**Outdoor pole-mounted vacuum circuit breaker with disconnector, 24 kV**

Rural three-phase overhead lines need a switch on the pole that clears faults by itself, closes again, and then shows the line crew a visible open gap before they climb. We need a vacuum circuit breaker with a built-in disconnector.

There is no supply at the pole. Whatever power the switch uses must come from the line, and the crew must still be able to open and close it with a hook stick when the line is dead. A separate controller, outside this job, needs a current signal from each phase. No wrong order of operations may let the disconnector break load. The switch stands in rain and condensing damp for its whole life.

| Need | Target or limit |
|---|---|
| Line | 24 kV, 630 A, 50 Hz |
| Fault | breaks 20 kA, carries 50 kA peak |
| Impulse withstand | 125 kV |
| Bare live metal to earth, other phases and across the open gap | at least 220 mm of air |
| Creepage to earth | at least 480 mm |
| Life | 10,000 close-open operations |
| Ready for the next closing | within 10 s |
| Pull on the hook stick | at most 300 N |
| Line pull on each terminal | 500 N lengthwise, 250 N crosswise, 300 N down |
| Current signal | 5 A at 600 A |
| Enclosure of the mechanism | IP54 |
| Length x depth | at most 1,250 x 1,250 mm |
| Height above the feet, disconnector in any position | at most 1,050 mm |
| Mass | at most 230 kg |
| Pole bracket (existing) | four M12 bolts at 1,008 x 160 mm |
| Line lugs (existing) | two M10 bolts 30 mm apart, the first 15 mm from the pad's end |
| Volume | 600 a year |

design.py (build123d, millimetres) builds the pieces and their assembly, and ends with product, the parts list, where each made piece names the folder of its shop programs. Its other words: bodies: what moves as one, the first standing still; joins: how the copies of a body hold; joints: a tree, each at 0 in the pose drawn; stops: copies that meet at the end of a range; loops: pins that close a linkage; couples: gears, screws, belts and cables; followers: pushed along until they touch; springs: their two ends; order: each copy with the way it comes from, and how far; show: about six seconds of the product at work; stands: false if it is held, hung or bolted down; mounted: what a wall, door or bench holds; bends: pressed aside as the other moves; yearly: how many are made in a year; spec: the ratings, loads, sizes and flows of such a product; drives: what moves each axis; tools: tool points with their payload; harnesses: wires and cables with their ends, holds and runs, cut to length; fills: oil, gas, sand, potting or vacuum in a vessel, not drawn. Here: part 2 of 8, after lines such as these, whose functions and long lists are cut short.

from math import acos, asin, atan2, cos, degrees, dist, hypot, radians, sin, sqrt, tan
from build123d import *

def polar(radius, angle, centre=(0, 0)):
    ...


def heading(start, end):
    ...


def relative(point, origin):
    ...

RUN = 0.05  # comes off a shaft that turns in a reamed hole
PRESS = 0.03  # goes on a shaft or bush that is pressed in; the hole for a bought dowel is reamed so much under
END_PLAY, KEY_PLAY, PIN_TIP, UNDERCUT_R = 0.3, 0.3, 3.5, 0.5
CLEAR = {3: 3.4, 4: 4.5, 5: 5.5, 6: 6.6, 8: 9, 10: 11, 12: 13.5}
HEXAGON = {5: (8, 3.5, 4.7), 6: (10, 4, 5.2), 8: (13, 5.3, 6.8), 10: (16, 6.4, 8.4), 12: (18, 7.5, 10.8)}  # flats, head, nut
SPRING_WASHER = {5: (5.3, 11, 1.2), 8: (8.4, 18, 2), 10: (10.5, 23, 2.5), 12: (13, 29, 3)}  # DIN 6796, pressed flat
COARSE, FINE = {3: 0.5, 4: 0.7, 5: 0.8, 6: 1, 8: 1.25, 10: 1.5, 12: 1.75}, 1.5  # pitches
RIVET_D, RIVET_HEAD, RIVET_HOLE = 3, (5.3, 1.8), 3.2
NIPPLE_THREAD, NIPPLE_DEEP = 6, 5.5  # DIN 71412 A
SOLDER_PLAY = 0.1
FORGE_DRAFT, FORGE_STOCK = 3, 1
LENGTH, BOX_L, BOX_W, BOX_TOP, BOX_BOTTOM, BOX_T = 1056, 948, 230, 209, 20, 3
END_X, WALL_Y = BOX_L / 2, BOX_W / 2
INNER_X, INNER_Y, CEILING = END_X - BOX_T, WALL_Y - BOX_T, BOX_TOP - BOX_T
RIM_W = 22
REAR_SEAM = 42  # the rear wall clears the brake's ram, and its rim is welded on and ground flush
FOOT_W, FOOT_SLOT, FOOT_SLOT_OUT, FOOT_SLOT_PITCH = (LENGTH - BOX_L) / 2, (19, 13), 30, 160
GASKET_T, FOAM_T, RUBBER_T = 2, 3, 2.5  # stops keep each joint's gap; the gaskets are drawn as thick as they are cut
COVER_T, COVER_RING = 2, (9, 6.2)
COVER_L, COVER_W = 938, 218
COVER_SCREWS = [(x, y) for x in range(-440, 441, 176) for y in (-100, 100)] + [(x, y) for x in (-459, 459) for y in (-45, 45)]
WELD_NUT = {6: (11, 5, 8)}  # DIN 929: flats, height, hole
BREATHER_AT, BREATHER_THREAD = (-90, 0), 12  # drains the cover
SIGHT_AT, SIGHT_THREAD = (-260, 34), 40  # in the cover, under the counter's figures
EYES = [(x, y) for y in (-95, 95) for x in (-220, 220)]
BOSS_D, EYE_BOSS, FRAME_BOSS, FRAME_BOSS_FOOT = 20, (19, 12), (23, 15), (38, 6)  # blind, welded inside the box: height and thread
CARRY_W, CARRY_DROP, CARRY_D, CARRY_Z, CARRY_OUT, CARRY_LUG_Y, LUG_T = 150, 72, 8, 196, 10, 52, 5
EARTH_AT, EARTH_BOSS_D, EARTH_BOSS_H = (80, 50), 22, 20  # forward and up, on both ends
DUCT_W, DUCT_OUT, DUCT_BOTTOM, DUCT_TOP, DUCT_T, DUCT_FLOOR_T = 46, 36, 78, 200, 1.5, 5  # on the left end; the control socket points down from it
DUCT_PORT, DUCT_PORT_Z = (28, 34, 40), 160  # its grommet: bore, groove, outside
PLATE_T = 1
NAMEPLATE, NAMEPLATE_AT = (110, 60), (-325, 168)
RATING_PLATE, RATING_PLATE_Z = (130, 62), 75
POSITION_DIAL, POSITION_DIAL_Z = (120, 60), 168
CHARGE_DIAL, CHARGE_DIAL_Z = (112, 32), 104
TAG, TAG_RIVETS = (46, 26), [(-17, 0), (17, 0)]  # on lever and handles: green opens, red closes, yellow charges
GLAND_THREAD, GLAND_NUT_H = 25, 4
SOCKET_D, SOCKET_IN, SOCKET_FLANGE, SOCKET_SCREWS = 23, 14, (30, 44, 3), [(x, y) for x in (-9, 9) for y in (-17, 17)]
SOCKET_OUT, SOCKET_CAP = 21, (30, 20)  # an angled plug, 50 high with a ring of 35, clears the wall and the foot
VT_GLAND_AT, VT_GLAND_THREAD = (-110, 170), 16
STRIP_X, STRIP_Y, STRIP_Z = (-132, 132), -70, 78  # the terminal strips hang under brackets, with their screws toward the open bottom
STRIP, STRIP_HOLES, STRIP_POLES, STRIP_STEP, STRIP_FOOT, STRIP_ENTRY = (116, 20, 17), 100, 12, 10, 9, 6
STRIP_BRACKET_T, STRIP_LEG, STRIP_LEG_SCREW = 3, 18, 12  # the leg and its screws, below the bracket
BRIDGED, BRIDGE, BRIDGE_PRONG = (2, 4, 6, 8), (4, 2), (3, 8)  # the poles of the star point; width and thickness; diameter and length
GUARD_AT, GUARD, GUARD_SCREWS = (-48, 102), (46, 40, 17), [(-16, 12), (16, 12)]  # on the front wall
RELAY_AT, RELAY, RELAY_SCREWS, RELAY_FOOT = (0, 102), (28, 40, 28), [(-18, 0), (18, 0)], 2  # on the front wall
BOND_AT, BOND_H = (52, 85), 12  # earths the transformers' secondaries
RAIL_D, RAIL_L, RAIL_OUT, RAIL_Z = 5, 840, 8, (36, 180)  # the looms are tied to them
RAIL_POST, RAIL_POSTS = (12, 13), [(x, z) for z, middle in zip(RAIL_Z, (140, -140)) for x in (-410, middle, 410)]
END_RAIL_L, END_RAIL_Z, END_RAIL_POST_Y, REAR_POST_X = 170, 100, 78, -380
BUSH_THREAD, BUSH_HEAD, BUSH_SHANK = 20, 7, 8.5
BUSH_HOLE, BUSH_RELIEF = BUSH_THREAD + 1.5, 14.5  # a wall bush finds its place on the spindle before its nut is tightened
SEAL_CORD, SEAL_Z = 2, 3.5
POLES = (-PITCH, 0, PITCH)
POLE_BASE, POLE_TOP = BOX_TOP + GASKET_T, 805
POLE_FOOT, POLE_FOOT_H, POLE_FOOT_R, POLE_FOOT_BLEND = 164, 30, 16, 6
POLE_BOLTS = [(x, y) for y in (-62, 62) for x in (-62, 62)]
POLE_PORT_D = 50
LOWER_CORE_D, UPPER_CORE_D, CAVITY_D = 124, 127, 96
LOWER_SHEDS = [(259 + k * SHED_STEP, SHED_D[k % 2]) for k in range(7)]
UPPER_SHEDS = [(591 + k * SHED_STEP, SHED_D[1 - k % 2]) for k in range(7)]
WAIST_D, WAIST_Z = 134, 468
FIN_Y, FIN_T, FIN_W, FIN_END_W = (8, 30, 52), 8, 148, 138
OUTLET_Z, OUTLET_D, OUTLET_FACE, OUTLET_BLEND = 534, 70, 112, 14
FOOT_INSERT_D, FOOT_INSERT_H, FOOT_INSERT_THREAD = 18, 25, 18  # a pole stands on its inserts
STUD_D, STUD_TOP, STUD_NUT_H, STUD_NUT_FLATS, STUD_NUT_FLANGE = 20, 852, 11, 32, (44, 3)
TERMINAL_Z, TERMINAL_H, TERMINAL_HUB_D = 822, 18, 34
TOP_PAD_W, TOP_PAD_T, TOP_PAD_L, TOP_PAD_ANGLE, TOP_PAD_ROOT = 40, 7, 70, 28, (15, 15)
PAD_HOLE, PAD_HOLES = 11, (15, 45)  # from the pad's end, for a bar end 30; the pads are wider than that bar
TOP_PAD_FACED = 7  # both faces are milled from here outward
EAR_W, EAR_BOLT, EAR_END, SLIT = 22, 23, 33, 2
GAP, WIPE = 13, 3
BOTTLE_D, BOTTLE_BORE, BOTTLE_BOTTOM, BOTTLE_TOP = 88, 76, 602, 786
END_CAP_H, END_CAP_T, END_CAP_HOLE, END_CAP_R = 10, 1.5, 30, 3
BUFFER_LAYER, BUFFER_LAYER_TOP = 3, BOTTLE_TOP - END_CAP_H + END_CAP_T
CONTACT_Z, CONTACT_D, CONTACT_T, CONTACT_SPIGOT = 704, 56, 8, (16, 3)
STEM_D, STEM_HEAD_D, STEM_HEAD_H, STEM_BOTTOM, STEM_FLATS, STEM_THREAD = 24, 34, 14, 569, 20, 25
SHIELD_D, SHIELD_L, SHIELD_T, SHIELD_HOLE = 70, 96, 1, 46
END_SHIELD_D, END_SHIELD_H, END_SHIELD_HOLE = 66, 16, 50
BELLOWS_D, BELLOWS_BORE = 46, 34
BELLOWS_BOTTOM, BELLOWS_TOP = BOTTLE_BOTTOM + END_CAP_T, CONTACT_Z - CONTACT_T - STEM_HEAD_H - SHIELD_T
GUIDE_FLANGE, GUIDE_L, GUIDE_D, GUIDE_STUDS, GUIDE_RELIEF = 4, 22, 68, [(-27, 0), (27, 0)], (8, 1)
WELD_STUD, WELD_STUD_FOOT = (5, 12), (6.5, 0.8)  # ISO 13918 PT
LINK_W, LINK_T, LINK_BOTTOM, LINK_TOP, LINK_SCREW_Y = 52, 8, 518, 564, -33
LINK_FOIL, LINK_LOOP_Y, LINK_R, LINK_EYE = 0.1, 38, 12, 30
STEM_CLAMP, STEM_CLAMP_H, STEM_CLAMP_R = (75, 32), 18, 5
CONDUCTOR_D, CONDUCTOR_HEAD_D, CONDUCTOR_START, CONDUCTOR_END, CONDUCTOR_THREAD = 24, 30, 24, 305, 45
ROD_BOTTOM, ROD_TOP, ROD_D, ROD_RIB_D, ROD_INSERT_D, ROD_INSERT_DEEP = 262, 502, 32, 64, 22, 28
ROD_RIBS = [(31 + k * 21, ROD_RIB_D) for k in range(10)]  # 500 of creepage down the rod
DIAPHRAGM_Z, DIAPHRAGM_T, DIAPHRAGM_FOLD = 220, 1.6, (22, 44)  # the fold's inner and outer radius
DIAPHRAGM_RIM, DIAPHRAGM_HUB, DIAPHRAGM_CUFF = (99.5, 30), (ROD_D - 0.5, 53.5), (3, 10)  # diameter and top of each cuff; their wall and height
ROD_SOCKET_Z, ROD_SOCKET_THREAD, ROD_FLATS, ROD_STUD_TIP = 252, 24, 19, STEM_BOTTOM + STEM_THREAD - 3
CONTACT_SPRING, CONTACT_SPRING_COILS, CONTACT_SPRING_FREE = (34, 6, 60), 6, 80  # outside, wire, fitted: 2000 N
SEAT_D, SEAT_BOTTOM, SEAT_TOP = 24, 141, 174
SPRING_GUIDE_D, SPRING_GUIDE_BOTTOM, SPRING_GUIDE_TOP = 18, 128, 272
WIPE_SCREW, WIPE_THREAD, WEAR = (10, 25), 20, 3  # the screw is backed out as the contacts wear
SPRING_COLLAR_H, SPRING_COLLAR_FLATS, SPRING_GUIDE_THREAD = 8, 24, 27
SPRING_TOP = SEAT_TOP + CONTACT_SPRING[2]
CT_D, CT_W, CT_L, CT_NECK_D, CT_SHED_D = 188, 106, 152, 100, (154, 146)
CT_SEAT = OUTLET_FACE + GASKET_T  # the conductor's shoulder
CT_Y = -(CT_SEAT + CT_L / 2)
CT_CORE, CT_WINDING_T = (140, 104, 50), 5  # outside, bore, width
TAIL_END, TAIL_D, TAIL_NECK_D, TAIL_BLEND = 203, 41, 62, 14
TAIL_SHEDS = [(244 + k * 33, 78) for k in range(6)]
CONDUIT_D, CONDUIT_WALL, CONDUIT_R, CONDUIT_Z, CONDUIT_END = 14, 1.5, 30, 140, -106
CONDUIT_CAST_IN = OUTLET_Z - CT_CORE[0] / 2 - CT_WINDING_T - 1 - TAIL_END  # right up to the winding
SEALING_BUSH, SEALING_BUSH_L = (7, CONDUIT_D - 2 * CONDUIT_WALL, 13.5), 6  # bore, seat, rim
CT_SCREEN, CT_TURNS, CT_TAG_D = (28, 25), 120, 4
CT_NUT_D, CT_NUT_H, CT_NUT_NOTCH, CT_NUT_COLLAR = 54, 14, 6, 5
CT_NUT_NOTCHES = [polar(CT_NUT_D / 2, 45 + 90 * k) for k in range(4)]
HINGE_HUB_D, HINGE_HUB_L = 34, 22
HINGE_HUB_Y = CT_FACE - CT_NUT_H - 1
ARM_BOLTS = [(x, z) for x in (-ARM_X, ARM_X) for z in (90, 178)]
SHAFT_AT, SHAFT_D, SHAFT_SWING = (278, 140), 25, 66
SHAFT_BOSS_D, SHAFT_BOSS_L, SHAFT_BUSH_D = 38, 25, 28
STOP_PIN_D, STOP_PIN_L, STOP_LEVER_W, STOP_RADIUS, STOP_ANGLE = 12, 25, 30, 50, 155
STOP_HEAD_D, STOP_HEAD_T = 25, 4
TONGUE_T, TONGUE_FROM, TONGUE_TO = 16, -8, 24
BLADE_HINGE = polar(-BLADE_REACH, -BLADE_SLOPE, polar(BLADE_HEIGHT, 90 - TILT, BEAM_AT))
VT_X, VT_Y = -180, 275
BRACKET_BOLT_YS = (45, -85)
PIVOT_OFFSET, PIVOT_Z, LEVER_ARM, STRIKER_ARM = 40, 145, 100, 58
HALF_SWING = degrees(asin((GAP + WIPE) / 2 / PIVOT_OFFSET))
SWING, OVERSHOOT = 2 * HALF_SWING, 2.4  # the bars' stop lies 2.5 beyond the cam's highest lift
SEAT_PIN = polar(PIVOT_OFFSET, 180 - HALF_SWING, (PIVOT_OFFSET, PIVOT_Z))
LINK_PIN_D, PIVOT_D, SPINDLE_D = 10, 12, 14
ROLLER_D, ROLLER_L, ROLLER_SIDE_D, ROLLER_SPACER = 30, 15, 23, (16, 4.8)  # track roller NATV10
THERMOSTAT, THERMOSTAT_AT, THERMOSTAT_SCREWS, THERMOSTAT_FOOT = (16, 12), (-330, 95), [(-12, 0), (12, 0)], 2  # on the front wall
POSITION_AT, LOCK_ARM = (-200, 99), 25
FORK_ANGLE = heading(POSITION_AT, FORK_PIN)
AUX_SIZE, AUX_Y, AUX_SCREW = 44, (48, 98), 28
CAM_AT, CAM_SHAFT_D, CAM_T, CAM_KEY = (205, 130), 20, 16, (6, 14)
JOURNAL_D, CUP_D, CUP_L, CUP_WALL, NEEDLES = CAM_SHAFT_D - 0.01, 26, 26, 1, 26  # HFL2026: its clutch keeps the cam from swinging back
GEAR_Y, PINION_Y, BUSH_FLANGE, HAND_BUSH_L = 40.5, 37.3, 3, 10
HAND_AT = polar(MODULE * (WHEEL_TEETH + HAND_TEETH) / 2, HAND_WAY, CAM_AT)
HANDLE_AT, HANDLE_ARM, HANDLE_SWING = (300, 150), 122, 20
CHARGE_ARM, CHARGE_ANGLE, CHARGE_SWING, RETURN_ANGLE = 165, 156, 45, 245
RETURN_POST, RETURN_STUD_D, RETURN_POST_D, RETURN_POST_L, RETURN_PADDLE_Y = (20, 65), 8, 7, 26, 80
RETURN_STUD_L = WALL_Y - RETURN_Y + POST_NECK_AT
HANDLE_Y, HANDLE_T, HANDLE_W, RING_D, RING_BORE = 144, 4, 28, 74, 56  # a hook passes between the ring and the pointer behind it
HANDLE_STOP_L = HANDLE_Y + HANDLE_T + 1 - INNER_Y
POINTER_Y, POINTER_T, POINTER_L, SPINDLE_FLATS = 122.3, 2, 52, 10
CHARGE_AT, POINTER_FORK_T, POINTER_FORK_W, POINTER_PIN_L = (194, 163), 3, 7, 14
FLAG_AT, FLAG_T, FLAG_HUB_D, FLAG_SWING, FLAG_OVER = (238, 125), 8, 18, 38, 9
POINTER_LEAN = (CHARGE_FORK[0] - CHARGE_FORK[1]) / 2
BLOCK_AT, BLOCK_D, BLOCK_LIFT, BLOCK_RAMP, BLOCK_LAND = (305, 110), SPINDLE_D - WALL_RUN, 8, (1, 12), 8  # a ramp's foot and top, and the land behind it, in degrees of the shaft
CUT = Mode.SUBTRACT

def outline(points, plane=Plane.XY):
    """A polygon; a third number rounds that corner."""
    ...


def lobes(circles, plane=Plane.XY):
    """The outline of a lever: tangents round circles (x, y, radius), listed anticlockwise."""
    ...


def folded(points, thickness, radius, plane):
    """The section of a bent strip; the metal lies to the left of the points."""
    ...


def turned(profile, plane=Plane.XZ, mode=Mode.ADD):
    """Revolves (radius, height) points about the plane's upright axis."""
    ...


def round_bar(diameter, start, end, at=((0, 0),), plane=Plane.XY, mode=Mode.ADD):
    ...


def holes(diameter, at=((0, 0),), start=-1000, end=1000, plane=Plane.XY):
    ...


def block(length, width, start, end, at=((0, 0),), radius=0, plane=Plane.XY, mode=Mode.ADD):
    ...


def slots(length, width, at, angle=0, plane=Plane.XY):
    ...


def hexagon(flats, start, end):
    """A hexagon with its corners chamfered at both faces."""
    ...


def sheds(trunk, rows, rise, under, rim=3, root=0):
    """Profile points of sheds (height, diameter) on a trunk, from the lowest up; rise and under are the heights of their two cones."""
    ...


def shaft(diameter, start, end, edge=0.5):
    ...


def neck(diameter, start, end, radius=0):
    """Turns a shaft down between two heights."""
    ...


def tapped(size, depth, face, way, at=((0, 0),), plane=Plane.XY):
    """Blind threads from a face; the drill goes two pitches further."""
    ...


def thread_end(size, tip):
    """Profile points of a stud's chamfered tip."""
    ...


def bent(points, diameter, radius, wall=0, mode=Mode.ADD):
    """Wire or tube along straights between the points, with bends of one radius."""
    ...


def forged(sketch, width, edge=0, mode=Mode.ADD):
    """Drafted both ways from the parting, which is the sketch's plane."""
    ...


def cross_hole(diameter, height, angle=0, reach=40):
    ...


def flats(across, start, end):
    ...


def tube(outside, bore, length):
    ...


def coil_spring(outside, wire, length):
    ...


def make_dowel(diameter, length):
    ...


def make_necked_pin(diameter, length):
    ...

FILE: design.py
def make_shaft_bush():
    """The grease nipple's tip stands in its oil hole."""
    with BuildPart() as piece:
        round_bar(SHAFT_BUSH_D + PRESS, 0, SHAFT_BOSS_L)
        holes(SHAFT_D)
        holes(CLEAR[NIPPLE_THREAD], [(0, SHAFT_BOSS_L / 2)], start=0, plane=Plane.YZ)
    return piece.part


def make_flanged_bush(bore, length):
    with BuildPart() as piece:
        round_bar(bore + 12, 0, BUSH_FLANGE)
        round_bar(bore + 6 + PRESS, BUSH_FLANGE - length, 0)
        holes(bore)
    return piece.part


def make_needle_cup():
    with BuildPart() as piece:
        round_bar(CUP_D, -CUP_L / 2, CUP_L / 2)
        fillet(piece.edges().filter_by(GeomType.CIRCLE), 0.8 * CUP_WALL)
        holes(CUP_D - 2 * CUP_WALL, start=CUP_WALL - CUP_L / 2, end=CUP_L / 2 - CUP_WALL)
        holes(CAM_SHAFT_D + 0.8)
    return piece.part


def make_needle_cage():
    needle, half = (CUP_D - CAM_SHAFT_D) / 2 - CUP_WALL, CUP_L / 2 - CUP_WALL
    circle = CAM_SHAFT_D + needle
    with BuildPart() as piece:
        round_bar(circle + 1, 0.1 - half, half - 0.1)
        holes(circle - 0.8)
        round_bar(needle - 0.02, 0.7 - half, half - 0.7, [polar(circle / 2, 360 * k / NEEDLES) for k in range(NEEDLES)])
    return piece.part


def make_track_roller():
    half, side = ROLLER_L / 2, ROLLER_SIDE_D / 2
    face = [(LINK_PIN_D / 2, half), (side, half), (side, half - 0.5), (ROLLER_D / 2, half - 0.5, 0.6)]
    with BuildPart() as piece:
        turned(face + [(r, -z, *corner) for r, z, *corner in face[::-1]])
    return piece.part


def make_lifting_eye():
    with BuildPart() as piece:
        turned([(0, -13), (4, -13), (4, 0), (10, 0), (10, 3), (7, 6), (0, 6)])
        with Locations(Location((0, 0, 18.5), (90, 0, 0))):
            Torus(14, 4)
    return piece.part


def make_gland(thread, bore):
    across = thread + 3
    with BuildPart() as piece:
        round_bar(thread, -8, 12)
        hexagon(across, 0, 4)
        hexagon(across, 8, 18)
        turned([(0, 17), (thread / 2, 17), (thread / 2, 24, 3), (0, 24)])
        holes(bore)
    return piece.part


def make_spindle_seal():
    with BuildPart() as piece:
        Torus((SPINDLE_D + SEAL_CORD) / 2, SEAL_CORD / 2)
    return piece.part


def key_floor(diameter, key):
    return diameter / 2 - key[0] / 2 - 0.5


def key_seat(diameter, key, height):
    """In a shaft, on its +x side."""
    with BuildSketch(Plane.YZ.offset(key_floor(diameter, key))) as seat:
        with Locations((0, height)):
            SlotOverall(key[1], key[0], rotation=90)
    extrude(seat.sketch, key[0], mode=CUT)


def keyed_bore(diameter, key):
    """A hub slides over its key: DIN 6885, width D10."""
    holes(diameter)
    block(key[0] + 2 * KEY_PLAY, key[0] + RUN, 0, 50, [(key_floor(diameter, key) + key[0] / 2, 0)], mode=CUT)


def make_key(width, length):
    with BuildPart() as piece:
        with BuildSketch(Plane.YZ):
            SlotOverall(length, width, rotation=90)
        extrude(amount=width)
    return piece.part


# ---- Box
REAR_SPINDLES = [POSITION_AT, HAND_AT, CHARGE_AT, HANDLE_AT]
AUX_SCREWS = [(POSITION_AT[0] + side * AUX_SCREW, POSITION_AT[1]) for side in (-1, 1)]
STRIP_SCREWS = [(side * STRIP_HOLES / 2, 0) for side in (-1, 1)]
STRIP_WAYS = [((k - (STRIP_POLES - 1) / 2) * STRIP_STEP, 0) for k in range(STRIP_POLES)]
LEG_SCREWS = [(middle + x, STRIP_Z - STRIP_LEG_SCREW) for middle in STRIP_X for x, _ in STRIP_SCREWS]
WALL_SCREWS = LEG_SCREWS + [(at[0] + x, at[1] + z) for at, screws in ((THERMOSTAT_AT, THERMOSTAT_SCREWS), (RELAY_AT, RELAY_SCREWS), (GUARD_AT, GUARD_SCREWS)) for x, z in screws]


def stop_pins(pivot, ends, reach, width):
    """Where two pins touch the edges of a lever at the ends of its swing."""
    return [polar((width + STOP_PIN_D) / 2, angle + 90 * side, polar(reach, angle, pivot)) for side, angle in zip((-1, 1), ends)]


HANDLE_STOPS = stop_pins(HANDLE_AT, (-HANDLE_SWING, HANDLE_SWING), 60, HANDLE_W) + stop_pins(HAND_AT, (CHARGE_ANGLE, CHARGE_ANGLE + CHARGE_SWING), 82, HANDLE_W)
SHAFT_STOPS = stop_pins(SHAFT_AT, (STOP_ANGLE, STOP_ANGLE + SHAFT_SWING), STOP_RADIUS, STOP_LEVER_W)


def make_box_shell():
    """Top, front and rear in one sheet, with a rim turned in for the cover."""
    rim = WALL_Y - RIM_W
    section = [(WALL_Y, REAR_SEAM), (WALL_Y, BOX_TOP), (-WALL_Y, BOX_TOP), (-WALL_Y, BOX_BOTTOM), (-rim, BOX_BOTTOM)]
    top, front, rear = dict(start=CEILING), dict(start=0, plane=Plane.XZ), dict(end=0, plane=Plane.XZ)
    with BuildPart() as piece:
        extrude(folded(section, BOX_T, BOX_T, Plane.YZ), INNER_X, both=True)
        holes(POLE_PORT_D, [(x, 0) for x in POLES], **top)
        holes(CLEAR[10], [(x + dx, y) for x in POLES for dx, y in POLE_BOLTS] + [(VT_X, y) for y in BRACKET_BOLT_YS], **top)
        holes(CLEAR[8], EYES, **top)
        holes(WELD_NUT[6][2], [at for at in COVER_SCREWS if at[1] < -rim], end=BOX_BOTTOM + BOX_T)
        holes(GLAND_THREAD + 0.3, [(x, CONDUIT_Z) for x in POLES], **front)  # gland hole M25
        holes(CLEAR[10], ARM_BOLTS, **front)
        holes(BUSH_HOLE, [POSITION_AT, BLOCK_AT], **front)
        holes(3, WALL_SCREWS, **front)
        holes(BUSH_HOLE, REAR_SPINDLES, **rear)
        holes(VT_GLAND_THREAD + 0.3, [VT_GLAND_AT], **rear)  # gland hole M16
        holes(CLEAR[5], AUX_SCREWS, **rear)
        holes(STOP_PIN_D, HANDLE_STOPS, **rear)
        holes(RETURN_STUD_D, [*WALL_STUDS, FLAG_AT], **rear)
    return piece.part


def make_rear_rim():
    rim = WALL_Y - RIM_W
    with BuildPart() as piece:
        extrude(folded([(rim, BOX_BOTTOM), (WALL_Y, BOX_BOTTOM), (WALL_Y, REAR_SEAM)], BOX_T, BOX_T, Plane.YZ), INNER_X, both=True)
        holes(WELD_NUT[6][2], [at for at in COVER_SCREWS if at[1] > rim])
    return piece.part


def make_end_plate():
    """Its outer face is x = 0; the foot takes two M12 bolts of the pole bracket."""
    with BuildPart() as piece:
        extrude(folded([(FOOT_W, BOX_T), (0, BOX_T), (0, BOX_TOP)], BOX_T, BOX_T, Plane.XZ), WALL_Y, both=True)
        fillet(piece.edges().filter_by(Axis.X).group_by(Axis.Z)[-1], 2 * BOX_T)
        fillet(piece.edges().filter_by(Axis.Z).group_by(Axis.X)[-1], 4)
        slots(*FOOT_SLOT, [(FOOT_SLOT_OUT, side * FOOT_SLOT_PITCH / 2) for side in (-1, 1)], 90)
    return piece.part


def make_duct_end_plate():
    plate = make_end_plate()
    with BuildPart() as piece:
        add(plate)
        holes(DUCT_PORT[1], [(0, DUCT_PORT_Z)], plane=Plane.YZ)
    return piece.part


def duct_section(inset=0, radius=0):
    """The end plate's outer face is x = 0."""
    out, half = DUCT_OUT - inset, DUCT_W / 2 - inset
    return [(0, -half), (out, -half, radius), (out, half, radius), (0, half)]


def make_socket_duct():
    with BuildPart() as piece:
        extrude(folded([corner[:2] for corner in duct_section()], DUCT_T, DUCT_T, Plane.XY), DUCT_TOP - DUCT_BOTTOM)
    return piece.part


def make_duct_lid():
    with BuildPart() as piece:
        extrude(outline(duct_section(0, 2 * DUCT_T)), DUCT_T)
    return piece.part


def make_duct_floor():
    with BuildPart() as piece:
        extrude(outline(duct_section(DUCT_T, 2 * DUCT_T)), DUCT_FLOOR_T)
        holes(SOCKET_D + 0.5, [(SOCKET_OUT, 0)])
        holes(3, [(SOCKET_OUT + x, y) for x, y in SOCKET_SCREWS])
    return piece.part


def make_rim_strip():
    middle = INNER_X - RIM_W / 2
    with BuildPart() as piece:
        block(RIM_W, BOX_W - 2 * RIM_W, 0, BOX_T)
        holes(WELD_NUT[6][2], [(x - middle, y) for x, y in COVER_SCREWS if x > INNER_X - RIM_W])
    return piece.part


def make_cover():
    with BuildPart() as piece:
        block(COVER_L, COVER_W, 0, COVER_T, radius=6)
        holes(CLEAR[6], COVER_SCREWS)
        holes(BREATHER_THREAD + 0.3, [BREATHER_AT])  # gland hole M12
        holes(SIGHT_THREAD + 0.3, [SIGHT_AT])  # gland hole M40
    return piece.part


def make_breather():
    with BuildPart() as piece:
        hexagon(17, 0, 7)
        shaft(BREATHER_THREAD, -10, 1)
        holes(6, end=3)
    return piece.part


def make_sight_glass():
    with BuildPart() as piece:
        hexagon(SIGHT_THREAD + 6, 0, 7)
        shaft(SIGHT_THREAD, -9, 1)
        holes(SIGHT_THREAD - 7, end=3)
    return piece.part


def make_weld_nut(size):
    across, height, hole = WELD_NUT[size]
    with BuildPart() as piece:
        hexagon(across, -height, height)
        split(bisect_by=Plane.XY)
        round_bar(hole - 0.1, -0.75, 0)
        holes(size)
    return piece.part


def make_cover_gasket():
    with BuildPart() as piece:
        block(COVER_L, COVER_W, 0, FOAM_T, radius=6)
        block(2 * (INNER_X - RIM_W - 1), 2 * (WALL_Y - RIM_W - 1), 0, FOAM_T, radius=3, mode=CUT)
        holes(COVER_RING[0], COVER_SCREWS)
    return piece.part


def make_eye_boss():
    with BuildPart() as piece:
        round_bar(BOSS_D, 0, EYE_BOSS[0])
        tapped(8, EYE_BOSS[1], 0, 1)
    return piece.part


def make_frame_boss():
    """Its wide foot spreads the bolt's pull over the box's wall."""
    with BuildPart() as piece:
        shaft(BOSS_D, 1, FRAME_BOSS[0], 1.5)
        round_bar(FRAME_BOSS_FOOT[0], 0, FRAME_BOSS_FOOT[1])
        tapped(10, FRAME_BOSS[1], 0, 1)
    return piece.part


def make_carry_lug():
    """Its hole is the origin, and the box's end lies toward -x."""
    half = 10
    with BuildPart() as piece:
        extrude(outline([(-CARRY_OUT, -half), (half, -half, 9), (half, half, 9), (-CARRY_OUT, half)]), LUG_T)
        holes(CARRY_D + 0.5)
    return piece.part


def carry_handle_path():
    half, tip = CARRY_W / 2, CARRY_LUG_Y - 10
    return [(0, tip, 0), (0, half, 0), (0, half, -CARRY_DROP), (0, -half, -CARRY_DROP), (0, -half, 0), (0, -tip, 0)], CARRY_D, 2 * CARRY_D


def make_carry_handle():
    with BuildPart() as piece:
        bent(*carry_handle_path())
    return piece.part


def make_earth_boss():
    return tube(EARTH_BOSS_D, 12, EARTH_BOSS_H)


def make_earth_stud():
    return tube(12, 5, BOND_H)


def make_stop_pin():
    return make_dowel(STOP_PIN_D, STOP_PIN_L)


def make_handle_stop():
    """Pushed through the rear wall from inside, and welded tight round its head."""
    with BuildPart() as piece:
        shaft(STOP_PIN_D, -STOP_HEAD_T, HANDLE_STOP_L)
        round_bar(STOP_HEAD_D, -STOP_HEAD_T, 0)
    return piece.part


def make_spring_stud():
    return make_necked_pin(RETURN_STUD_D, RETURN_STUD_L)


def make_nameplate():
    with BuildPart() as piece:
        block(*NAMEPLATE, 0, PLATE_T, radius=3)
    return piece.part


def make_rating_plate():
    with BuildPart() as piece:
        block(*RATING_PLATE, 0, PLATE_T, radius=3)
    return piece.part


def make_tag():
    with BuildPart() as piece:
        block(*TAG, 0, PLATE_T, radius=2)
        holes(RIVET_HOLE, TAG_RIVETS)
    return piece.part


POSITION_MARKS = [[polar(reach, angle, (0, POSITION_AT[1] - POSITION_DIAL_Z)) for reach in (POINTER_L, POINTER_L + 20)] for angle in (-FORK_ANGLE, 180 + FORK_ANGLE)]
CHARGE_MARKS = [[polar(reach, side * POINTER_LEAN - 90, (0, CHARGE_AT[1] - CHARGE_DIAL_Z)) for reach in (POINTER_L, POINTER_L + 20)] for side in (-1, 1)]


def engrave(marks):
    with BuildSketch(Plane.XY.offset(PLATE_T)) as lines:
        for start, end in marks:
            with Locations(polar(dist(start, end) / 2, heading(start, end), start)):
                Rectangle(dist(start, end), 0.3, rotation=heading(start, end))
    extrude(lines.sketch, -0.3, mode=CUT)


def make_position_dial():
    """Marks for open and closed."""
    with BuildPart() as piece:
        block(*POSITION_DIAL, 0, PLATE_T, radius=3)
        engrave(POSITION_MARKS)
    return piece.part


def make_charge_dial():
    """Marks for charged and discharged."""
    with BuildPart() as piece:
        block(*CHARGE_DIAL, 0, PLATE_T, radius=3)
        engrave(CHARGE_MARKS)
    return piece.part


SEAL_GROOVE = (SPINDLE_D + 1.65 * SEAL_CORD, SEAL_Z - 1.3, SEAL_Z + 1.3)


def make_wall_bush():
    """Carries a spindle through the wall, with an O-ring in its head. Only the head bears, so the wall may be a little out of square."""
    with BuildPart() as piece:
        hexagon(27, 0, BUSH_HEAD)
        shaft(BUSH_THREAD, -BUSH_SHANK, 1)
        holes(SPINDLE_D)
        holes(BUSH_RELIEF, end=0)
        round_bar(*SEAL_GROOVE, mode=CUT)
    return piece.part


def make_control_socket():
    width, length, thickness = SOCKET_FLANGE
    with BuildPart() as piece:
        block(width, length, 0, thickness, radius=4)
        round_bar(SOCKET_D, -SOCKET_IN, 12)
        shaft(SOCKET_CAP[0], 8, SOCKET_CAP[1], 1.5)
        holes(CLEAR[3], SOCKET_SCREWS)
    return piece.part


def make_rail_post():
    with BuildPart() as piece:
        shaft(RAIL_POST[0], 0, RAIL_POST[1])
        cross_hole(RAIL_D + 0.1, RAIL_OUT)
    return piece.part


def make_tie_rail():
    with BuildPart() as piece:
        round_bar(RAIL_D, -RAIL_L / 2, RAIL_L / 2, plane=Plane.YZ)
    return piece.part


def make_end_rail():
    with BuildPart() as piece:
        round_bar(RAIL_D, -END_RAIL_L / 2, END_RAIL_L / 2, plane=Plane.XZ)
    return piece.part


def make_terminal_strip():
    length, width, height = STRIP
    with BuildPart() as piece:
        block(length, width, 0, height)
        block(2, width, STRIP_FOOT, height, [(x + STRIP_STEP / 2, 0) for x, _ in STRIP_WAYS[:-1]], mode=CUT)
        holes(CLEAR[3], STRIP_SCREWS)
        holes(6, STRIP_SCREWS, start=STRIP_FOOT)
        holes(BRIDGE_PRONG[0], STRIP_WAYS[1:-1], start=height - BRIDGE_PRONG[1] - 1)
    return piece.part


def make_terminal_bridge():
    """It plugs in between the clamps, so that each of them takes one wire."""
    (width, thickness), prongs = BRIDGE, [STRIP_WAYS[n - 1] for n in BRIDGED]
    with BuildPart() as piece:
        block(dist(prongs[0], prongs[-1]) + width, width, 0, thickness, [((prongs[0][0] + prongs[-1][0]) / 2, 0)], 1)
        round_bar(BRIDGE_PRONG[0], -BRIDGE_PRONG[1], 0, prongs)
    return piece.part


def make_strip_bracket():
    """An angle on the front wall; z = 0 is its underside, and the middle of its terminal strip is the origin."""
    inside = BOX_T + STRIP_BRACKET_T - WALL_Y - STRIP_Y
    with BuildPart() as piece:
        extrude(folded([(inside, -STRIP_LEG), (inside, 0), (STRIP[1] / 2, 0)], STRIP_BRACKET_T, STRIP_BRACKET_T, Plane.YZ), STRIP[0] / 2, both=True)
        holes(3, STRIP_SCREWS)
        holes(CLEAR[3], [(x, -STRIP_LEG_SCREW) for x, _ in STRIP_SCREWS], plane=Plane.XZ)
    return piece.part


def make_ct_protector():
    width, length, height = GUARD
    with BuildPart() as piece:
        block(width, length, 0, height, radius=2)
        holes(CLEAR[3], GUARD_SCREWS)
    return piece.part


def make_relay():
    width, length, height = RELAY
    with BuildPart() as piece:
        block(width + 16, 10, 0, RELAY_FOOT, radius=3)
        block(width, length, 0, height, radius=2)
        holes(CLEAR[3], RELAY_SCREWS)
    return piece.part


# ---- Poles
def make_pole_housing():
    """Epoxy cast round the interrupter, the lower conductor and four inserts; z = 0 is the level of the feet."""
    foot_top, waist_top, skirt = POLE_BASE + POLE_FOOT_H, UPPER_SHEDS[0][0], LOWER_CORE_D / 2 + POLE_FOOT_BLEND + 1
    lower, upper = sheds(LOWER_CORE_D, LOWER_SHEDS, 6, 1.5, root=3), sheds(UPPER_CORE_D, UPPER_SHEDS, 6, 1.5, root=3)
    waist = [(LOWER_CORE_D / 2, WAIST_Z - 4), (WAIST_D / 2, WAIST_Z, 2), (WAIST_D / 2, waist_top - 3)]
    outlet = Plane((0, 0, OUTLET_Z), x_dir=(1, 0, 0), z_dir=(0, 0, -1))
    with BuildPart() as fin:
        with BuildSketch(Plane.XZ):
            with BuildLine():
                edges = [ThreePointArc((side * FIN_END_W / 2, WAIST_Z + 2), (side * FIN_W / 2, OUTLET_Z), (side * FIN_END_W / 2, waist_top)) for side in (-1, 1)]
                for end in (0, 1):
                    Line(*[edge @ end for edge in edges])
            make_face()
        extrude(amount=FIN_T / 2, both=True)
        fillet(fin.edges().filter_by(GeomType.CIRCLE), 3)
    with BuildPart() as piece:
        block(POLE_FOOT, POLE_FOOT, POLE_BASE, foot_top, radius=POLE_FOOT_R)
        fillet(piece.edges().group_by(Axis.Z)[-1], 5)
        turned([(0, foot_top - 1), (skirt, foot_top - 1), (skirt, foot_top), (LOWER_CORE_D / 2, foot_top, POLE_FOOT_BLEND), *lower, *waist, *upper[1:], (UPPER_CORE_D / 2, POLE_TOP, 12), (0, POLE_TOP)])
        turned([(0, 42), (OUTLET_D / 2 + OUTLET_BLEND, 42), (OUTLET_D / 2 + 1, WAIST_D / 2 + 8, 2 * OUTLET_BLEND), (OUTLET_D / 2, OUTLET_FACE, 3), (0, OUTLET_FACE)], outlet)
        with Locations(*[(0, y, 0) for y in FIN_Y]):
            add(fin)
        bore, ledge, jacket = CAVITY_D / 2, BOTTLE_BORE / 2 + 2, BOTTLE_D / 2 + BUFFER_LAYER
        turned([(0, POLE_BASE), (bore + 2, POLE_BASE), (bore, BOTTLE_BOTTOM - 12, 6), (ledge, BOTTLE_BOTTOM - 12), (ledge, BOTTLE_BOTTOM), (jacket, BOTTLE_BOTTOM),
                (jacket, BUFFER_LAYER_TOP), (BOTTLE_BORE / 2, BUFFER_LAYER_TOP, END_CAP_R), (BOTTLE_BORE / 2, BOTTLE_TOP, END_CAP_R + END_CAP_T),
                (END_CAP_HOLE / 2, BOTTLE_TOP), *collar_profile(0), (0, POLE_TOP)], mode=CUT)
        rib = bore + 2 - CONDUCTOR_START  # runs up from the conductor's head, so that the core draws out past it
        block(CONDUCTOR_HEAD_D + 6, rib, LINK_BOTTOM + LINK_T + 2, BOTTLE_BOTTOM, [(0, -CONDUCTOR_START - rib / 2)])
        turned([(0, 0), (CONDUCTOR_HEAD_D / 2, 0), *conductor_profile()[2:-4], (0, CT_SEAT)], outlet, CUT)
        for x, y in POLE_BOLTS:
            turned(insert_profile(), Plane((x, y, BOX_TOP), x_dir=(1, 0, 0), z_dir=(0, -1, 0)), CUT)
    return piece.part


def collar_profile(zero):
    """The fixed stem above the bottle; a groove keys and seals it in the resin."""
    radius, start = END_CAP_HOLE / 2, BOTTLE_TOP - zero
    return [(radius, start + 3), (STEM_D / 2, start + 4), (STEM_D / 2, start + 10), (radius, start + 11), (radius, POLE_TOP - zero)]


def insert_profile():
    radius = FOOT_INSERT_D / 2
    return [(0, 0), (radius, 0), (radius, 12), (radius - 1.5, 12), (radius - 1.5, 18), (radius, 18), (radius, FOOT_INSERT_H), (0, FOOT_INSERT_H)]


def make_foot_insert():  # knurled
    with BuildPart() as piece:
        turned(insert_profile())
        tapped(10, FOOT_INSERT_THREAD, 0, 1)
    return piece.part


def make_pole_gasket():
    with BuildPart() as piece:
        block(POLE_FOOT, POLE_FOOT, 0, FOAM_T, radius=POLE_FOOT_R)
        holes(CAVITY_D + 4)
        holes(FOOT_INSERT_D, POLE_BOLTS)
    return piece.part


def conductor_profile():
    head, shank = CONDUCTOR_HEAD_D / 2, CONDUCTOR_D / 2
    key = [(head, 74), (shank, 77), (shank, 87), (head, 90)]
    return [(0, CONDUCTOR_START), (head, CONDUCTOR_START), *key, (head, CT_SEAT), (shank, CT_SEAT), *thread_end(CONDUCTOR_D, CONDUCTOR_END)]


def make_lower_conductor():
    """Along z from the pole's axis: a flat for the flexible link, a waist that keys it in the resin, and M24 x 1.5 at the end."""
    seat = OUTLET_Z - LINK_BOTTOM - LINK_T
    with BuildPart() as piece:
        turned(conductor_profile())
        block(CONDUCTOR_HEAD_D, 10, 0, CAVITY_D / 2 - 3, [(0, -seat - 5)], mode=CUT)
        holes(8, [(0, -LINK_SCREW_Y)], plane=Plane.XZ)
    return piece.part


def make_stud_nut():
    with BuildPart() as piece:
        shaft(STUD_NUT_FLANGE[0], 0, STUD_NUT_FLANGE[1])
        hexagon(STUD_NUT_FLATS, 0, STUD_NUT_H)
        holes(STUD_D)
    return piece.part


TOP_PAD = Plane((0, *TOP_PAD_ROOT), x_dir=(1, 0, 0), z_dir=(0, *polar(1, 90 + TOP_PAD_ANGLE)))  # the pad's upper face


def top_terminal_forging():
    """It lies on its side in the dies."""
    ear, root = EAR_W / 2, TERMINAL_HUB_D / 2 + 3
    pad = [(-6, -TOP_PAD_T - 2 * FORGE_STOCK, 4.5), (TOP_PAD_L, -TOP_PAD_T - 2 * FORGE_STOCK), (TOP_PAD_L, 2 * FORGE_STOCK), (-6, 2 * FORGE_STOCK, 4.5)]
    with BuildPart() as forging:
        round_bar(TERMINAL_HUB_D, -1, TERMINAL_H + 1)
        extrude(outline([(-ear, 0), (-ear, -EAR_END - 1), (ear, -EAR_END - 1), (ear, 0)], Plane.XY.offset(-1)), TERMINAL_H + 2)
        forged(outline([(-EAR_END, 0, 5), (root, 0), (root, TERMINAL_H), (-EAR_END, TERMINAL_H, 5)], Plane.YZ), TOP_PAD_W, mode=Mode.INTERSECT)
        forged(outline(pad, Plane(TOP_PAD.origin, x_dir=TOP_PAD.y_dir, z_dir=(1, 0, 0))), TOP_PAD_W, 2)
    return forging.part

def make_top_terminal():
    """A slit hub that is screwed and clamped on the stud, with a slanted pad (bar end 30)."""
    forging = top_terminal_forging()
    with BuildPart() as piece:
        add(forging)
        for start in (0, -TOP_PAD_T - 5):
            block(TOP_PAD_W + 2, TOP_PAD_L, start, start + 5, [(0, TOP_PAD_FACED + TOP_PAD_L / 2)], plane=TOP_PAD, mode=CUT)
        holes(PAD_HOLE, [(0, TOP_PAD_L - back) for back in PAD_HOLES], -TOP_PAD_T, 0, TOP_PAD)
        holes(STUD_D)
        block(SLIT, EAR_END + 2, -1, TERMINAL_H + 1, [(0, -EAR_END / 2)], mode=CUT)
        holes(CLEAR[8], [(-EAR_BOLT, TERMINAL_H / 2)], plane=Plane.YZ)
    return piece.part


# ---- Vacuum interrupter
def make_envelope():
    """Alumina, metallised at both ends and on the rib that carries the vapour shield."""
    length, rib = BOTTLE_TOP - BOTTLE_BOTTOM - 2 * END_CAP_H, CONTACT_Z - BOTTLE_BOTTOM - END_CAP_H
    bore, seat = BOTTLE_BORE / 2, SHIELD_D / 2 + 0.05
    with BuildPart() as piece:
        turned([(bore, 0), (BOTTLE_D / 2, 0), (BOTTLE_D / 2, length), (bore, length), (bore, rib + 7), (seat, rib + 4), (seat, rib - 4), (bore, rib - 7)])
    return piece.part


def end_cap_section():
    wall = BOTTLE_BORE / 2
    return folded([(END_CAP_HOLE / 2, 0), (wall, 0), (wall, END_CAP_H - END_CAP_T), (BOTTLE_D / 2, END_CAP_H - END_CAP_T)], END_CAP_T, END_CAP_R, Plane.XZ)


def make_end_cap():
    with BuildPart() as piece:
        revolve(end_cap_section(), Axis.Z)
    return piece.part


def make_vapour_shield():
    radius, half = SHIELD_D / 2, SHIELD_L / 2
    with BuildPart() as piece:
        revolve(folded([(radius, -half), (radius, half), (SHIELD_HOLE / 2, half)], SHIELD_T, 7, Plane.XZ), Axis.Z)
    return piece.part


def make_end_shield():
    """Keeps the field off the joint between end cap and ceramic."""
    radius = END_SHIELD_D / 2
    with BuildPart() as piece:
        revolve(folded([(END_SHIELD_HOLE / 2, 0), (radius, 0), (radius, END_SHIELD_H)], SHIELD_T, 3, Plane.XZ), Axis.Z)
    return piece.part


def make_bellows_shield():
    radius = BELLOWS_D / 2 + 4
    with BuildPart() as piece:
        revolve(folded([(STEM_D / 2, 0), (radius, 0), (radius, 20)], SHIELD_T, 3, Plane.XZ), Axis.Z)
    return piece.part


def make_bellows():
    return tube(BELLOWS_D, BELLOWS_BORE, BELLOWS_TOP - BELLOWS_BOTTOM)


def make_getter():
    return tube(48, 38, 0.5)


def make_contact():
    """Copper-chromium; z = 0 is the face that touches. Four offset slots drive the arc round the rim."""
    radius, (spigot, deep) = CONTACT_D / 2, CONTACT_SPIGOT
    with BuildPart() as piece:
        turned([(0, 0), (radius, 0, 3), (radius, CONTACT_T, 2), (0, CONTACT_T)])
        holes(spigot, start=CONTACT_T - deep)
        with BuildSketch():
            with PolarLocations(0, 4):
                with Locations((20, 14)):
                    SlotOverall(34, 3)
        extrude(amount=CONTACT_T, mode=CUT)
    return piece.part


def make_moving_contact():
    """The other hand: face to face, the petals of the pair lie over each other, and the current makes a hairpin through the arc."""
    contact = make_contact()
    with BuildPart() as piece:
        mirror(contact, about=Plane.XZ)
    return piece.part


def stem_head():
    """From the spigot in the contact; z = 0 is the contact's back."""
    spigot, deep = CONTACT_SPIGOT
    return [(0, -deep), ((spigot - RUN) / 2, -deep), ((spigot - RUN) / 2, 0), (STEM_HEAD_D / 2, 0), (STEM_HEAD_D / 2, STEM_HEAD_H, 1)]


def make_fixed_stem():
    """Its end is the top stud, M20 x 1.5."""
    zero = CONTACT_Z + CONTACT_T
    cap, collar, top = BOTTLE_TOP - END_CAP_T - zero, POLE_TOP - zero, STUD_TOP - zero
    with BuildPart() as piece:
        turned([*stem_head(), (STEM_D / 2, STEM_HEAD_H + 6), (STEM_D / 2, cap - 10), (STEM_HEAD_D / 2, cap - 4), (STEM_HEAD_D / 2, cap), (END_CAP_HOLE / 2, cap),
                *collar_profile(zero), (STUD_D / 2, collar), *thread_end(STUD_D, top)])
        neck(STUD_D - 2, collar, collar + 2 * FINE)
    return piece.part


def make_moving_stem():
    """Its two flats run in the guide, and lie in the slot of the clamp."""
    zero = CONTACT_Z - CONTACT_T
    length, radius = zero - STEM_BOTTOM, (STEM_D - RUN) / 2
    with BuildPart() as piece:
        turned([*stem_head(), (radius, STEM_HEAD_H), (radius, length - 0.5), (radius - 0.5, length), (0, length)])
        flats(STEM_FLATS, zero - BOTTLE_BOTTOM - GUIDE_L - GAP, length)
        tapped(12, STEM_THREAD, length, -1)
    return piece.part


def make_weld_stud():
    with BuildPart() as piece:
        round_bar(WELD_STUD_FOOT[0], 0, WELD_STUD_FOOT[1])
        shaft(WELD_STUD[0], 0, WELD_STUD[1])
    return piece.part


def make_stem_guide():
    """Its spigot centres it in the end cap; two studs on the cap hold it up, and take the twist off the bellows."""
    with BuildPart() as piece:
        round_bar(GUIDE_D, -GUIDE_FLANGE, 0)
        block(GUIDE_D, BELLOWS_D, -GUIDE_FLANGE, 0, mode=Mode.INTERSECT)
        holes(CLEAR[5], GUIDE_STUDS)
        holes(GUIDE_RELIEF[0], GUIDE_STUDS, start=-GUIDE_RELIEF[1])
        round_bar(END_CAP_HOLE - 0.1, 0, GUIDE_L - GUIDE_FLANGE)
        with BuildSketch():
            Circle(STEM_D / 2 + 0.1)
            Rectangle(2 * STEM_D, STEM_FLATS + 0.2, mode=Mode.INTERSECT)
        extrude(amount=GUIDE_L, both=True, mode=CUT)
    return piece.part


def make_buffer_layer():
    """Silicone between the bottle and the epoxy."""
    length, outside, wall, lip = BUFFER_LAYER_TOP - BOTTLE_BOTTOM, BOTTLE_D / 2 + BUFFER_LAYER, BOTTLE_BORE / 2, END_CAP_H - END_CAP_T
    with BuildPart() as piece:
        turned([(wall, 0), (outside, 0), (outside, length), (BOTTLE_D / 2, length), (BOTTLE_D / 2, lip), (wall, lip, END_CAP_R)])
    return piece.part


# ---- Drive rod and contact spring
def make_stem_clamp():
    """Its ends stand out beyond the flexible link: a long fork holds them from below while the stud is tightened, so that the bellows is not twisted."""
    with BuildPart() as piece:
        block(*STEM_CLAMP, 0, STEM_CLAMP_H, radius=STEM_CLAMP_R)
        block(STEM_CLAMP[0], STEM_FLATS + 2 * RUN, STEM_BOTTOM - LINK_TOP, STEM_CLAMP_H, mode=CUT)
        holes(12.5)
    return piece.part


def make_flexible_link():
    """A loop of copper foils with welded ends; its lower leg widens where the rod's stud and its socket spanner pass through, and so keeps its section."""
    height, bend = LINK_TOP - LINK_BOTTOM, LINK_LOOP_Y - LINK_T - LINK_R
    lobe = [(LINK_W / 2, -bend), ((LINK_W + LINK_EYE) / 2, -bend / 3, 10), ((LINK_W + LINK_EYE) / 2, bend / 3, 10), (LINK_W / 2, bend)]
    with BuildPart() as piece:
        extrude(folded([(LINK_SCREW_Y - 11, 0), (LINK_LOOP_Y, 0), (LINK_LOOP_Y, height), (-bend, height)], LINK_T, LINK_R, Plane.YZ), LINK_W / 2, both=True)
        chamfer(piece.edges().filter_by(Axis.Z).group_by(Axis.Y)[0], 13)
        extrude(outline(lobe + [(-x, *rest) for x, *rest in lobe[::-1]]), LINK_T)
        holes(CLEAR[8], [(0, LINK_SCREW_Y)])
        holes(LINK_EYE, end=LINK_T)
        holes(12.5)
    return piece.part


def cast_in_end(face, way):
    """The grooved end of an insert in the drive rod, from the rod's face inward."""
    radius = ROD_INSERT_D / 2
    return [(r, face + way * z, *corner) for r, z, *corner in [(radius, 8), (radius - 3, 11), (radius - 3, 17), (radius, 20), (radius, ROD_INSERT_DEEP, 4), (0, ROD_INSERT_DEEP)]]


def make_rod_diaphragm():
    """A rolling diaphragm. Bonded to pole and drive rod in a dry room, it keeps the box's damp air out of the pole."""
    (inner, outer), (rim_d, rim_top), (hub_d, hub_top), (wall, cuff), skin = DIAPHRAGM_FOLD, DIAPHRAGM_RIM, DIAPHRAGM_HUB, DIAPHRAGM_CUFF, DIAPHRAGM_T
    rim, hub, fold = rim_d / 2, hub_d / 2, 9
    with BuildPart() as piece:
        turned([(hub, hub_top), (hub, hub_top - cuff), (inner, 0, fold), (outer, 0, fold), (rim - wall + skin, rim_top - cuff), (rim, rim_top - cuff), (rim, rim_top), (rim - wall, rim_top),
                (rim - wall, rim_top - cuff), (outer - skin, skin, fold - skin), (inner + skin, skin, fold - skin), (hub + wall, hub_top - cuff), (hub + wall, hub_top)])
    return piece.part


def make_drive_rod():
    length = ROD_TOP - ROD_BOTTOM
    ribs = sheds(ROD_D, ROD_RIBS, 2, 2, root=2)
    with BuildPart() as piece:
        turned([(ROD_INSERT_D / 2, 0), (ROD_D / 2, 0, 2), *ribs, (ROD_D / 2, length, 2), (ROD_INSERT_D / 2, length), *cast_in_end(length, -1), *cast_in_end(0, 1)[::-1]])
    return piece.part


STUD_SEAT, STUD_SHOULDER = ROD_TOP + ROD_BOTTOM - ROD_SOCKET_Z, LINK_TOP - LINK_T - SPRING_WASHER[12][2]
STUD_TAIL, STUD_RELIEF = ROD_SOCKET_THREAD - 4, 3


def make_rod_stud():
    """Draws the flexible link and the clamp against the stem's end through a conical washer, at 35 N m; the drive rod is then screwed on its tail."""
    shoulder = STUD_SHOULDER - STUD_SEAT
    with BuildPart() as piece:
        hexagon(HEXAGON[12][0], 0, shoulder)
        shaft(12, -STUD_TAIL, ROD_STUD_TIP - STUD_SEAT, COARSE[12])
        neck(9.4, -STUD_RELIEF, 0)
    return piece.part


def make_rod_socket():
    face = ROD_BOTTOM - ROD_SOCKET_Z
    with BuildPart() as piece:
        turned([(0, 0), (ROD_INSERT_D / 2, 0), *cast_in_end(face, 1)])
        flats(ROD_FLATS, 0, face - 1)
        tapped(12, ROD_SOCKET_THREAD, 0, 1)
    return piece.part


SEAT_SWAY = polar(PIVOT_OFFSET, 180 - HALF_SWING - OVERSHOOT, (PIVOT_OFFSET, 0))[0]  # of the bell crank's pin, on its arc
GUIDE_SLOT, SEAT_SLOT = (LINK_PIN_D + 1.4, LINK_PIN_D + WEAR + WIPE + GAP + 2), (LINK_PIN_D + 1.6, LINK_PIN_D)
WIPE_TIP = SEAT_PIN[1] - LINK_PIN_D / 2 - WIPE
GUIDE_SLOT_AT = (SEAT_SWAY / 2, WIPE_TIP - WEAR + GUIDE_SLOT[1] / 2 - SPRING_TOP)
SEAT_SLOT_AT, SEAT_FLANGE = (SEAT_SWAY / 2, SEAT_PIN[1] - SEAT_TOP), 4


def make_spring_guide():
    """z = 0 bears on the spring. The pin takes up the wipe in the slot, then snatches the contact open by the screw in its end.

    That screw sets gap and wipe; it is reached from below, between the drive bars.
    """
    with BuildPart() as piece:
        shaft(SPRING_GUIDE_D - RUN, SPRING_GUIDE_BOTTOM - SPRING_TOP, 1)
        shaft(CONTACT_SPRING[0], 0, SPRING_COLLAR_H)
        flats(SPRING_COLLAR_FLATS, SPRING_COLLAR_H / 2, SPRING_COLLAR_H)
        shaft(12, 1, SPRING_GUIDE_TOP - SPRING_TOP, COARSE[12])
        block(*GUIDE_SLOT, -20, 20, [GUIDE_SLOT_AT], LINK_PIN_D / 2, Plane.XZ, CUT)
        tapped(WIPE_SCREW[0], WIPE_THREAD, SPRING_GUIDE_BOTTOM - SPRING_TOP, 1)
    return piece.part


def make_spring_seat():
    """z = 0 bears the spring; the pin's hole is oblong for the arc of the bell crank."""
    with BuildPart() as piece:
        shaft(SEAT_D, SEAT_BOTTOM - SEAT_TOP, -1)
        shaft(CONTACT_SPRING[0], -SEAT_FLANGE, 0)
        holes(SPRING_GUIDE_D)
        slots(*SEAT_SLOT, [SEAT_SLOT_AT], plane=Plane.XZ)
    return piece.part


def make_contact_spring():
    return coil_spring(*CONTACT_SPRING)


# ---- Current transformers
def make_ct_body():
    """The ring lies about y; its shedded tail takes the secondary leads down to the box."""
    outside, bore, width = CT_CORE
    half, end, root, inner, outer = CT_W / 2, CT_L / 2, CT_NECK_D / 2, CT_SHED_D[0] / 2, CT_SHED_D[1] / 2
    side = [(CT_D / 2, half, 10), (root, half, 2), (root, half + 6, 2), (inner, half + 7.5, 1.4), (inner, half + 10.5, 1.4), (root, half + 12, 2),
            (root, end - 6, 2), (outer, end - 4.5, 1.4), (outer, end - 1.5, 1.4), (OUTLET_D / 2, end), (CT_SCREEN[0] / 2, end)]
    rows = [(z - OUTLET_Z, d) for z, d in TAIL_SHEDS]
    skirts, collar = sheds(TAIL_D, rows, 5, 1, root=3), sheds(TAIL_NECK_D, rows[-1:], 3, 1, root=3)
    bottom, top = TAIL_END - OUTLET_Z, TAIL_BLEND - CT_D / 2
    with BuildPart() as piece:
        turned(side + [(r, -y, *corner) for r, y, *corner in side[::-1]], Plane.XY)
        turned([(0, bottom), (TAIL_D / 2 - 1, bottom, 4), *skirts[:-1], collar[-1], (TAIL_NECK_D / 2, -CT_D / 2 - 4, TAIL_BLEND), (TAIL_NECK_D / 2 + TAIL_BLEND, top), (0, top)])
        holes(CONDUIT_D, end=bottom + CONDUIT_CAST_IN)
        turned(ring_section(outside, bore, width, CT_WINDING_T), Plane.XY, CUT)
        holes(CONDUIT_D - 2 * CONDUIT_WALL, end=-outside / 2)
    return piece.part


def ring_section(outside, bore, width, grown=0):
    inner, outer, half = bore / 2 - grown, outside / 2 + grown, width / 2 + grown
    return [(inner, -half, grown), (outer, -half, grown), (outer, half, grown), (inner, half, grown)]


def make_ct_screen():
    """Lines the bore. The nut clamps it to the conductor's shoulder, so the air inside it bears no field."""
    return tube(*CT_SCREEN, CT_L)


def make_ct_core():
    with BuildPart() as piece:
        turned(ring_section(*CT_CORE))
    return piece.part


def make_ct_winding():  # 600/5 A
    with BuildPart() as piece:
        turned(ring_section(*CT_CORE, CT_WINDING_T))
        turned(ring_section(*CT_CORE), mode=CUT)
        holes(CT_TAG_D + SOLDER_PLAY, end=1 - CT_CORE[0] / 2, plane=Plane.XZ)
    return piece.part


def make_core_tag():
    """Bonds the core to the winding's earthed end."""
    with BuildPart() as piece:
        round_bar(CT_TAG_D, 0, CT_WINDING_T - 0.5)
    return piece.part


def conduit_path():
    """From the winding, down the tail and back into the gland. The leads are drawn in before the body is cast."""
    drop = TAIL_END + CONDUIT_CAST_IN - CONDUIT_Z
    return [(0, 0, 0), (0, 0, -drop), (0, CONDUIT_END - CT_Y, -drop)], CONDUIT_D, CONDUIT_R, CONDUIT_WALL


def make_ct_conduit():
    with BuildPart() as piece:
        bent(*conduit_path())
    return piece.part


def make_sealing_bush():
    """Grips the leads where they come out of a transformer, and keeps them off the edge."""
    bore, seat, outside = (d / 2 for d in SEALING_BUSH)
    with BuildPart() as piece:
        turned([(bore, -SEALING_BUSH_L, 1), (seat, -SEALING_BUSH_L), (seat, 0), (outside, 0), (outside, 1.5), (bore, 1.5, 1.4)])
    return piece.part


def make_ct_gasket():
    return tube(OUTLET_D - 8, CONDUCTOR_HEAD_D + 0.5, RUBBER_T)


def make_ct_nut():
    """A round nut with four notches for a hook spanner."""
    with BuildPart() as piece:
        shaft(CT_NUT_D, 0, CT_NUT_H, 1.5)
        holes(CONDUCTOR_D)
        holes(CT_NUT_NOTCH, CT_NUT_NOTCHES, start=CT_NUT_COLLAR)
    return piece.part


# ---- Disconnector; flat pieces are drawn (forward, up)
HINGE_EYE, HINGE_FACED = relative(BLADE_HINGE, (-HINGE_HUB_Y, OUTLET_Z)), 14  # the tongue is milled from this height up


def hinge_clamp_forging():
    """It lies on its side in the dies."""
    with BuildPart() as forging:
        round_bar(HINGE_HUB_D, -1, HINGE_HUB_L + 1, plane=Plane.YZ)
        block(HINGE_HUB_L + 2, EAR_END + 2, -EAR_W / 2, EAR_W / 2, [(HINGE_HUB_L / 2, -EAR_END / 2)])
        forged(outline([(0, -EAR_END, 5), (HINGE_HUB_L, -EAR_END, 5), (HINGE_HUB_L, HINGE_HUB_D), (0, HINGE_HUB_D)]), HINGE_HUB_D + 2, mode=Mode.INTERSECT)
        forged(lobes([(8, 15, 7), (*HINGE_EYE, 18)]), TONGUE_T + 2 * FORGE_STOCK, FORGE_STOCK)
    return forging.part
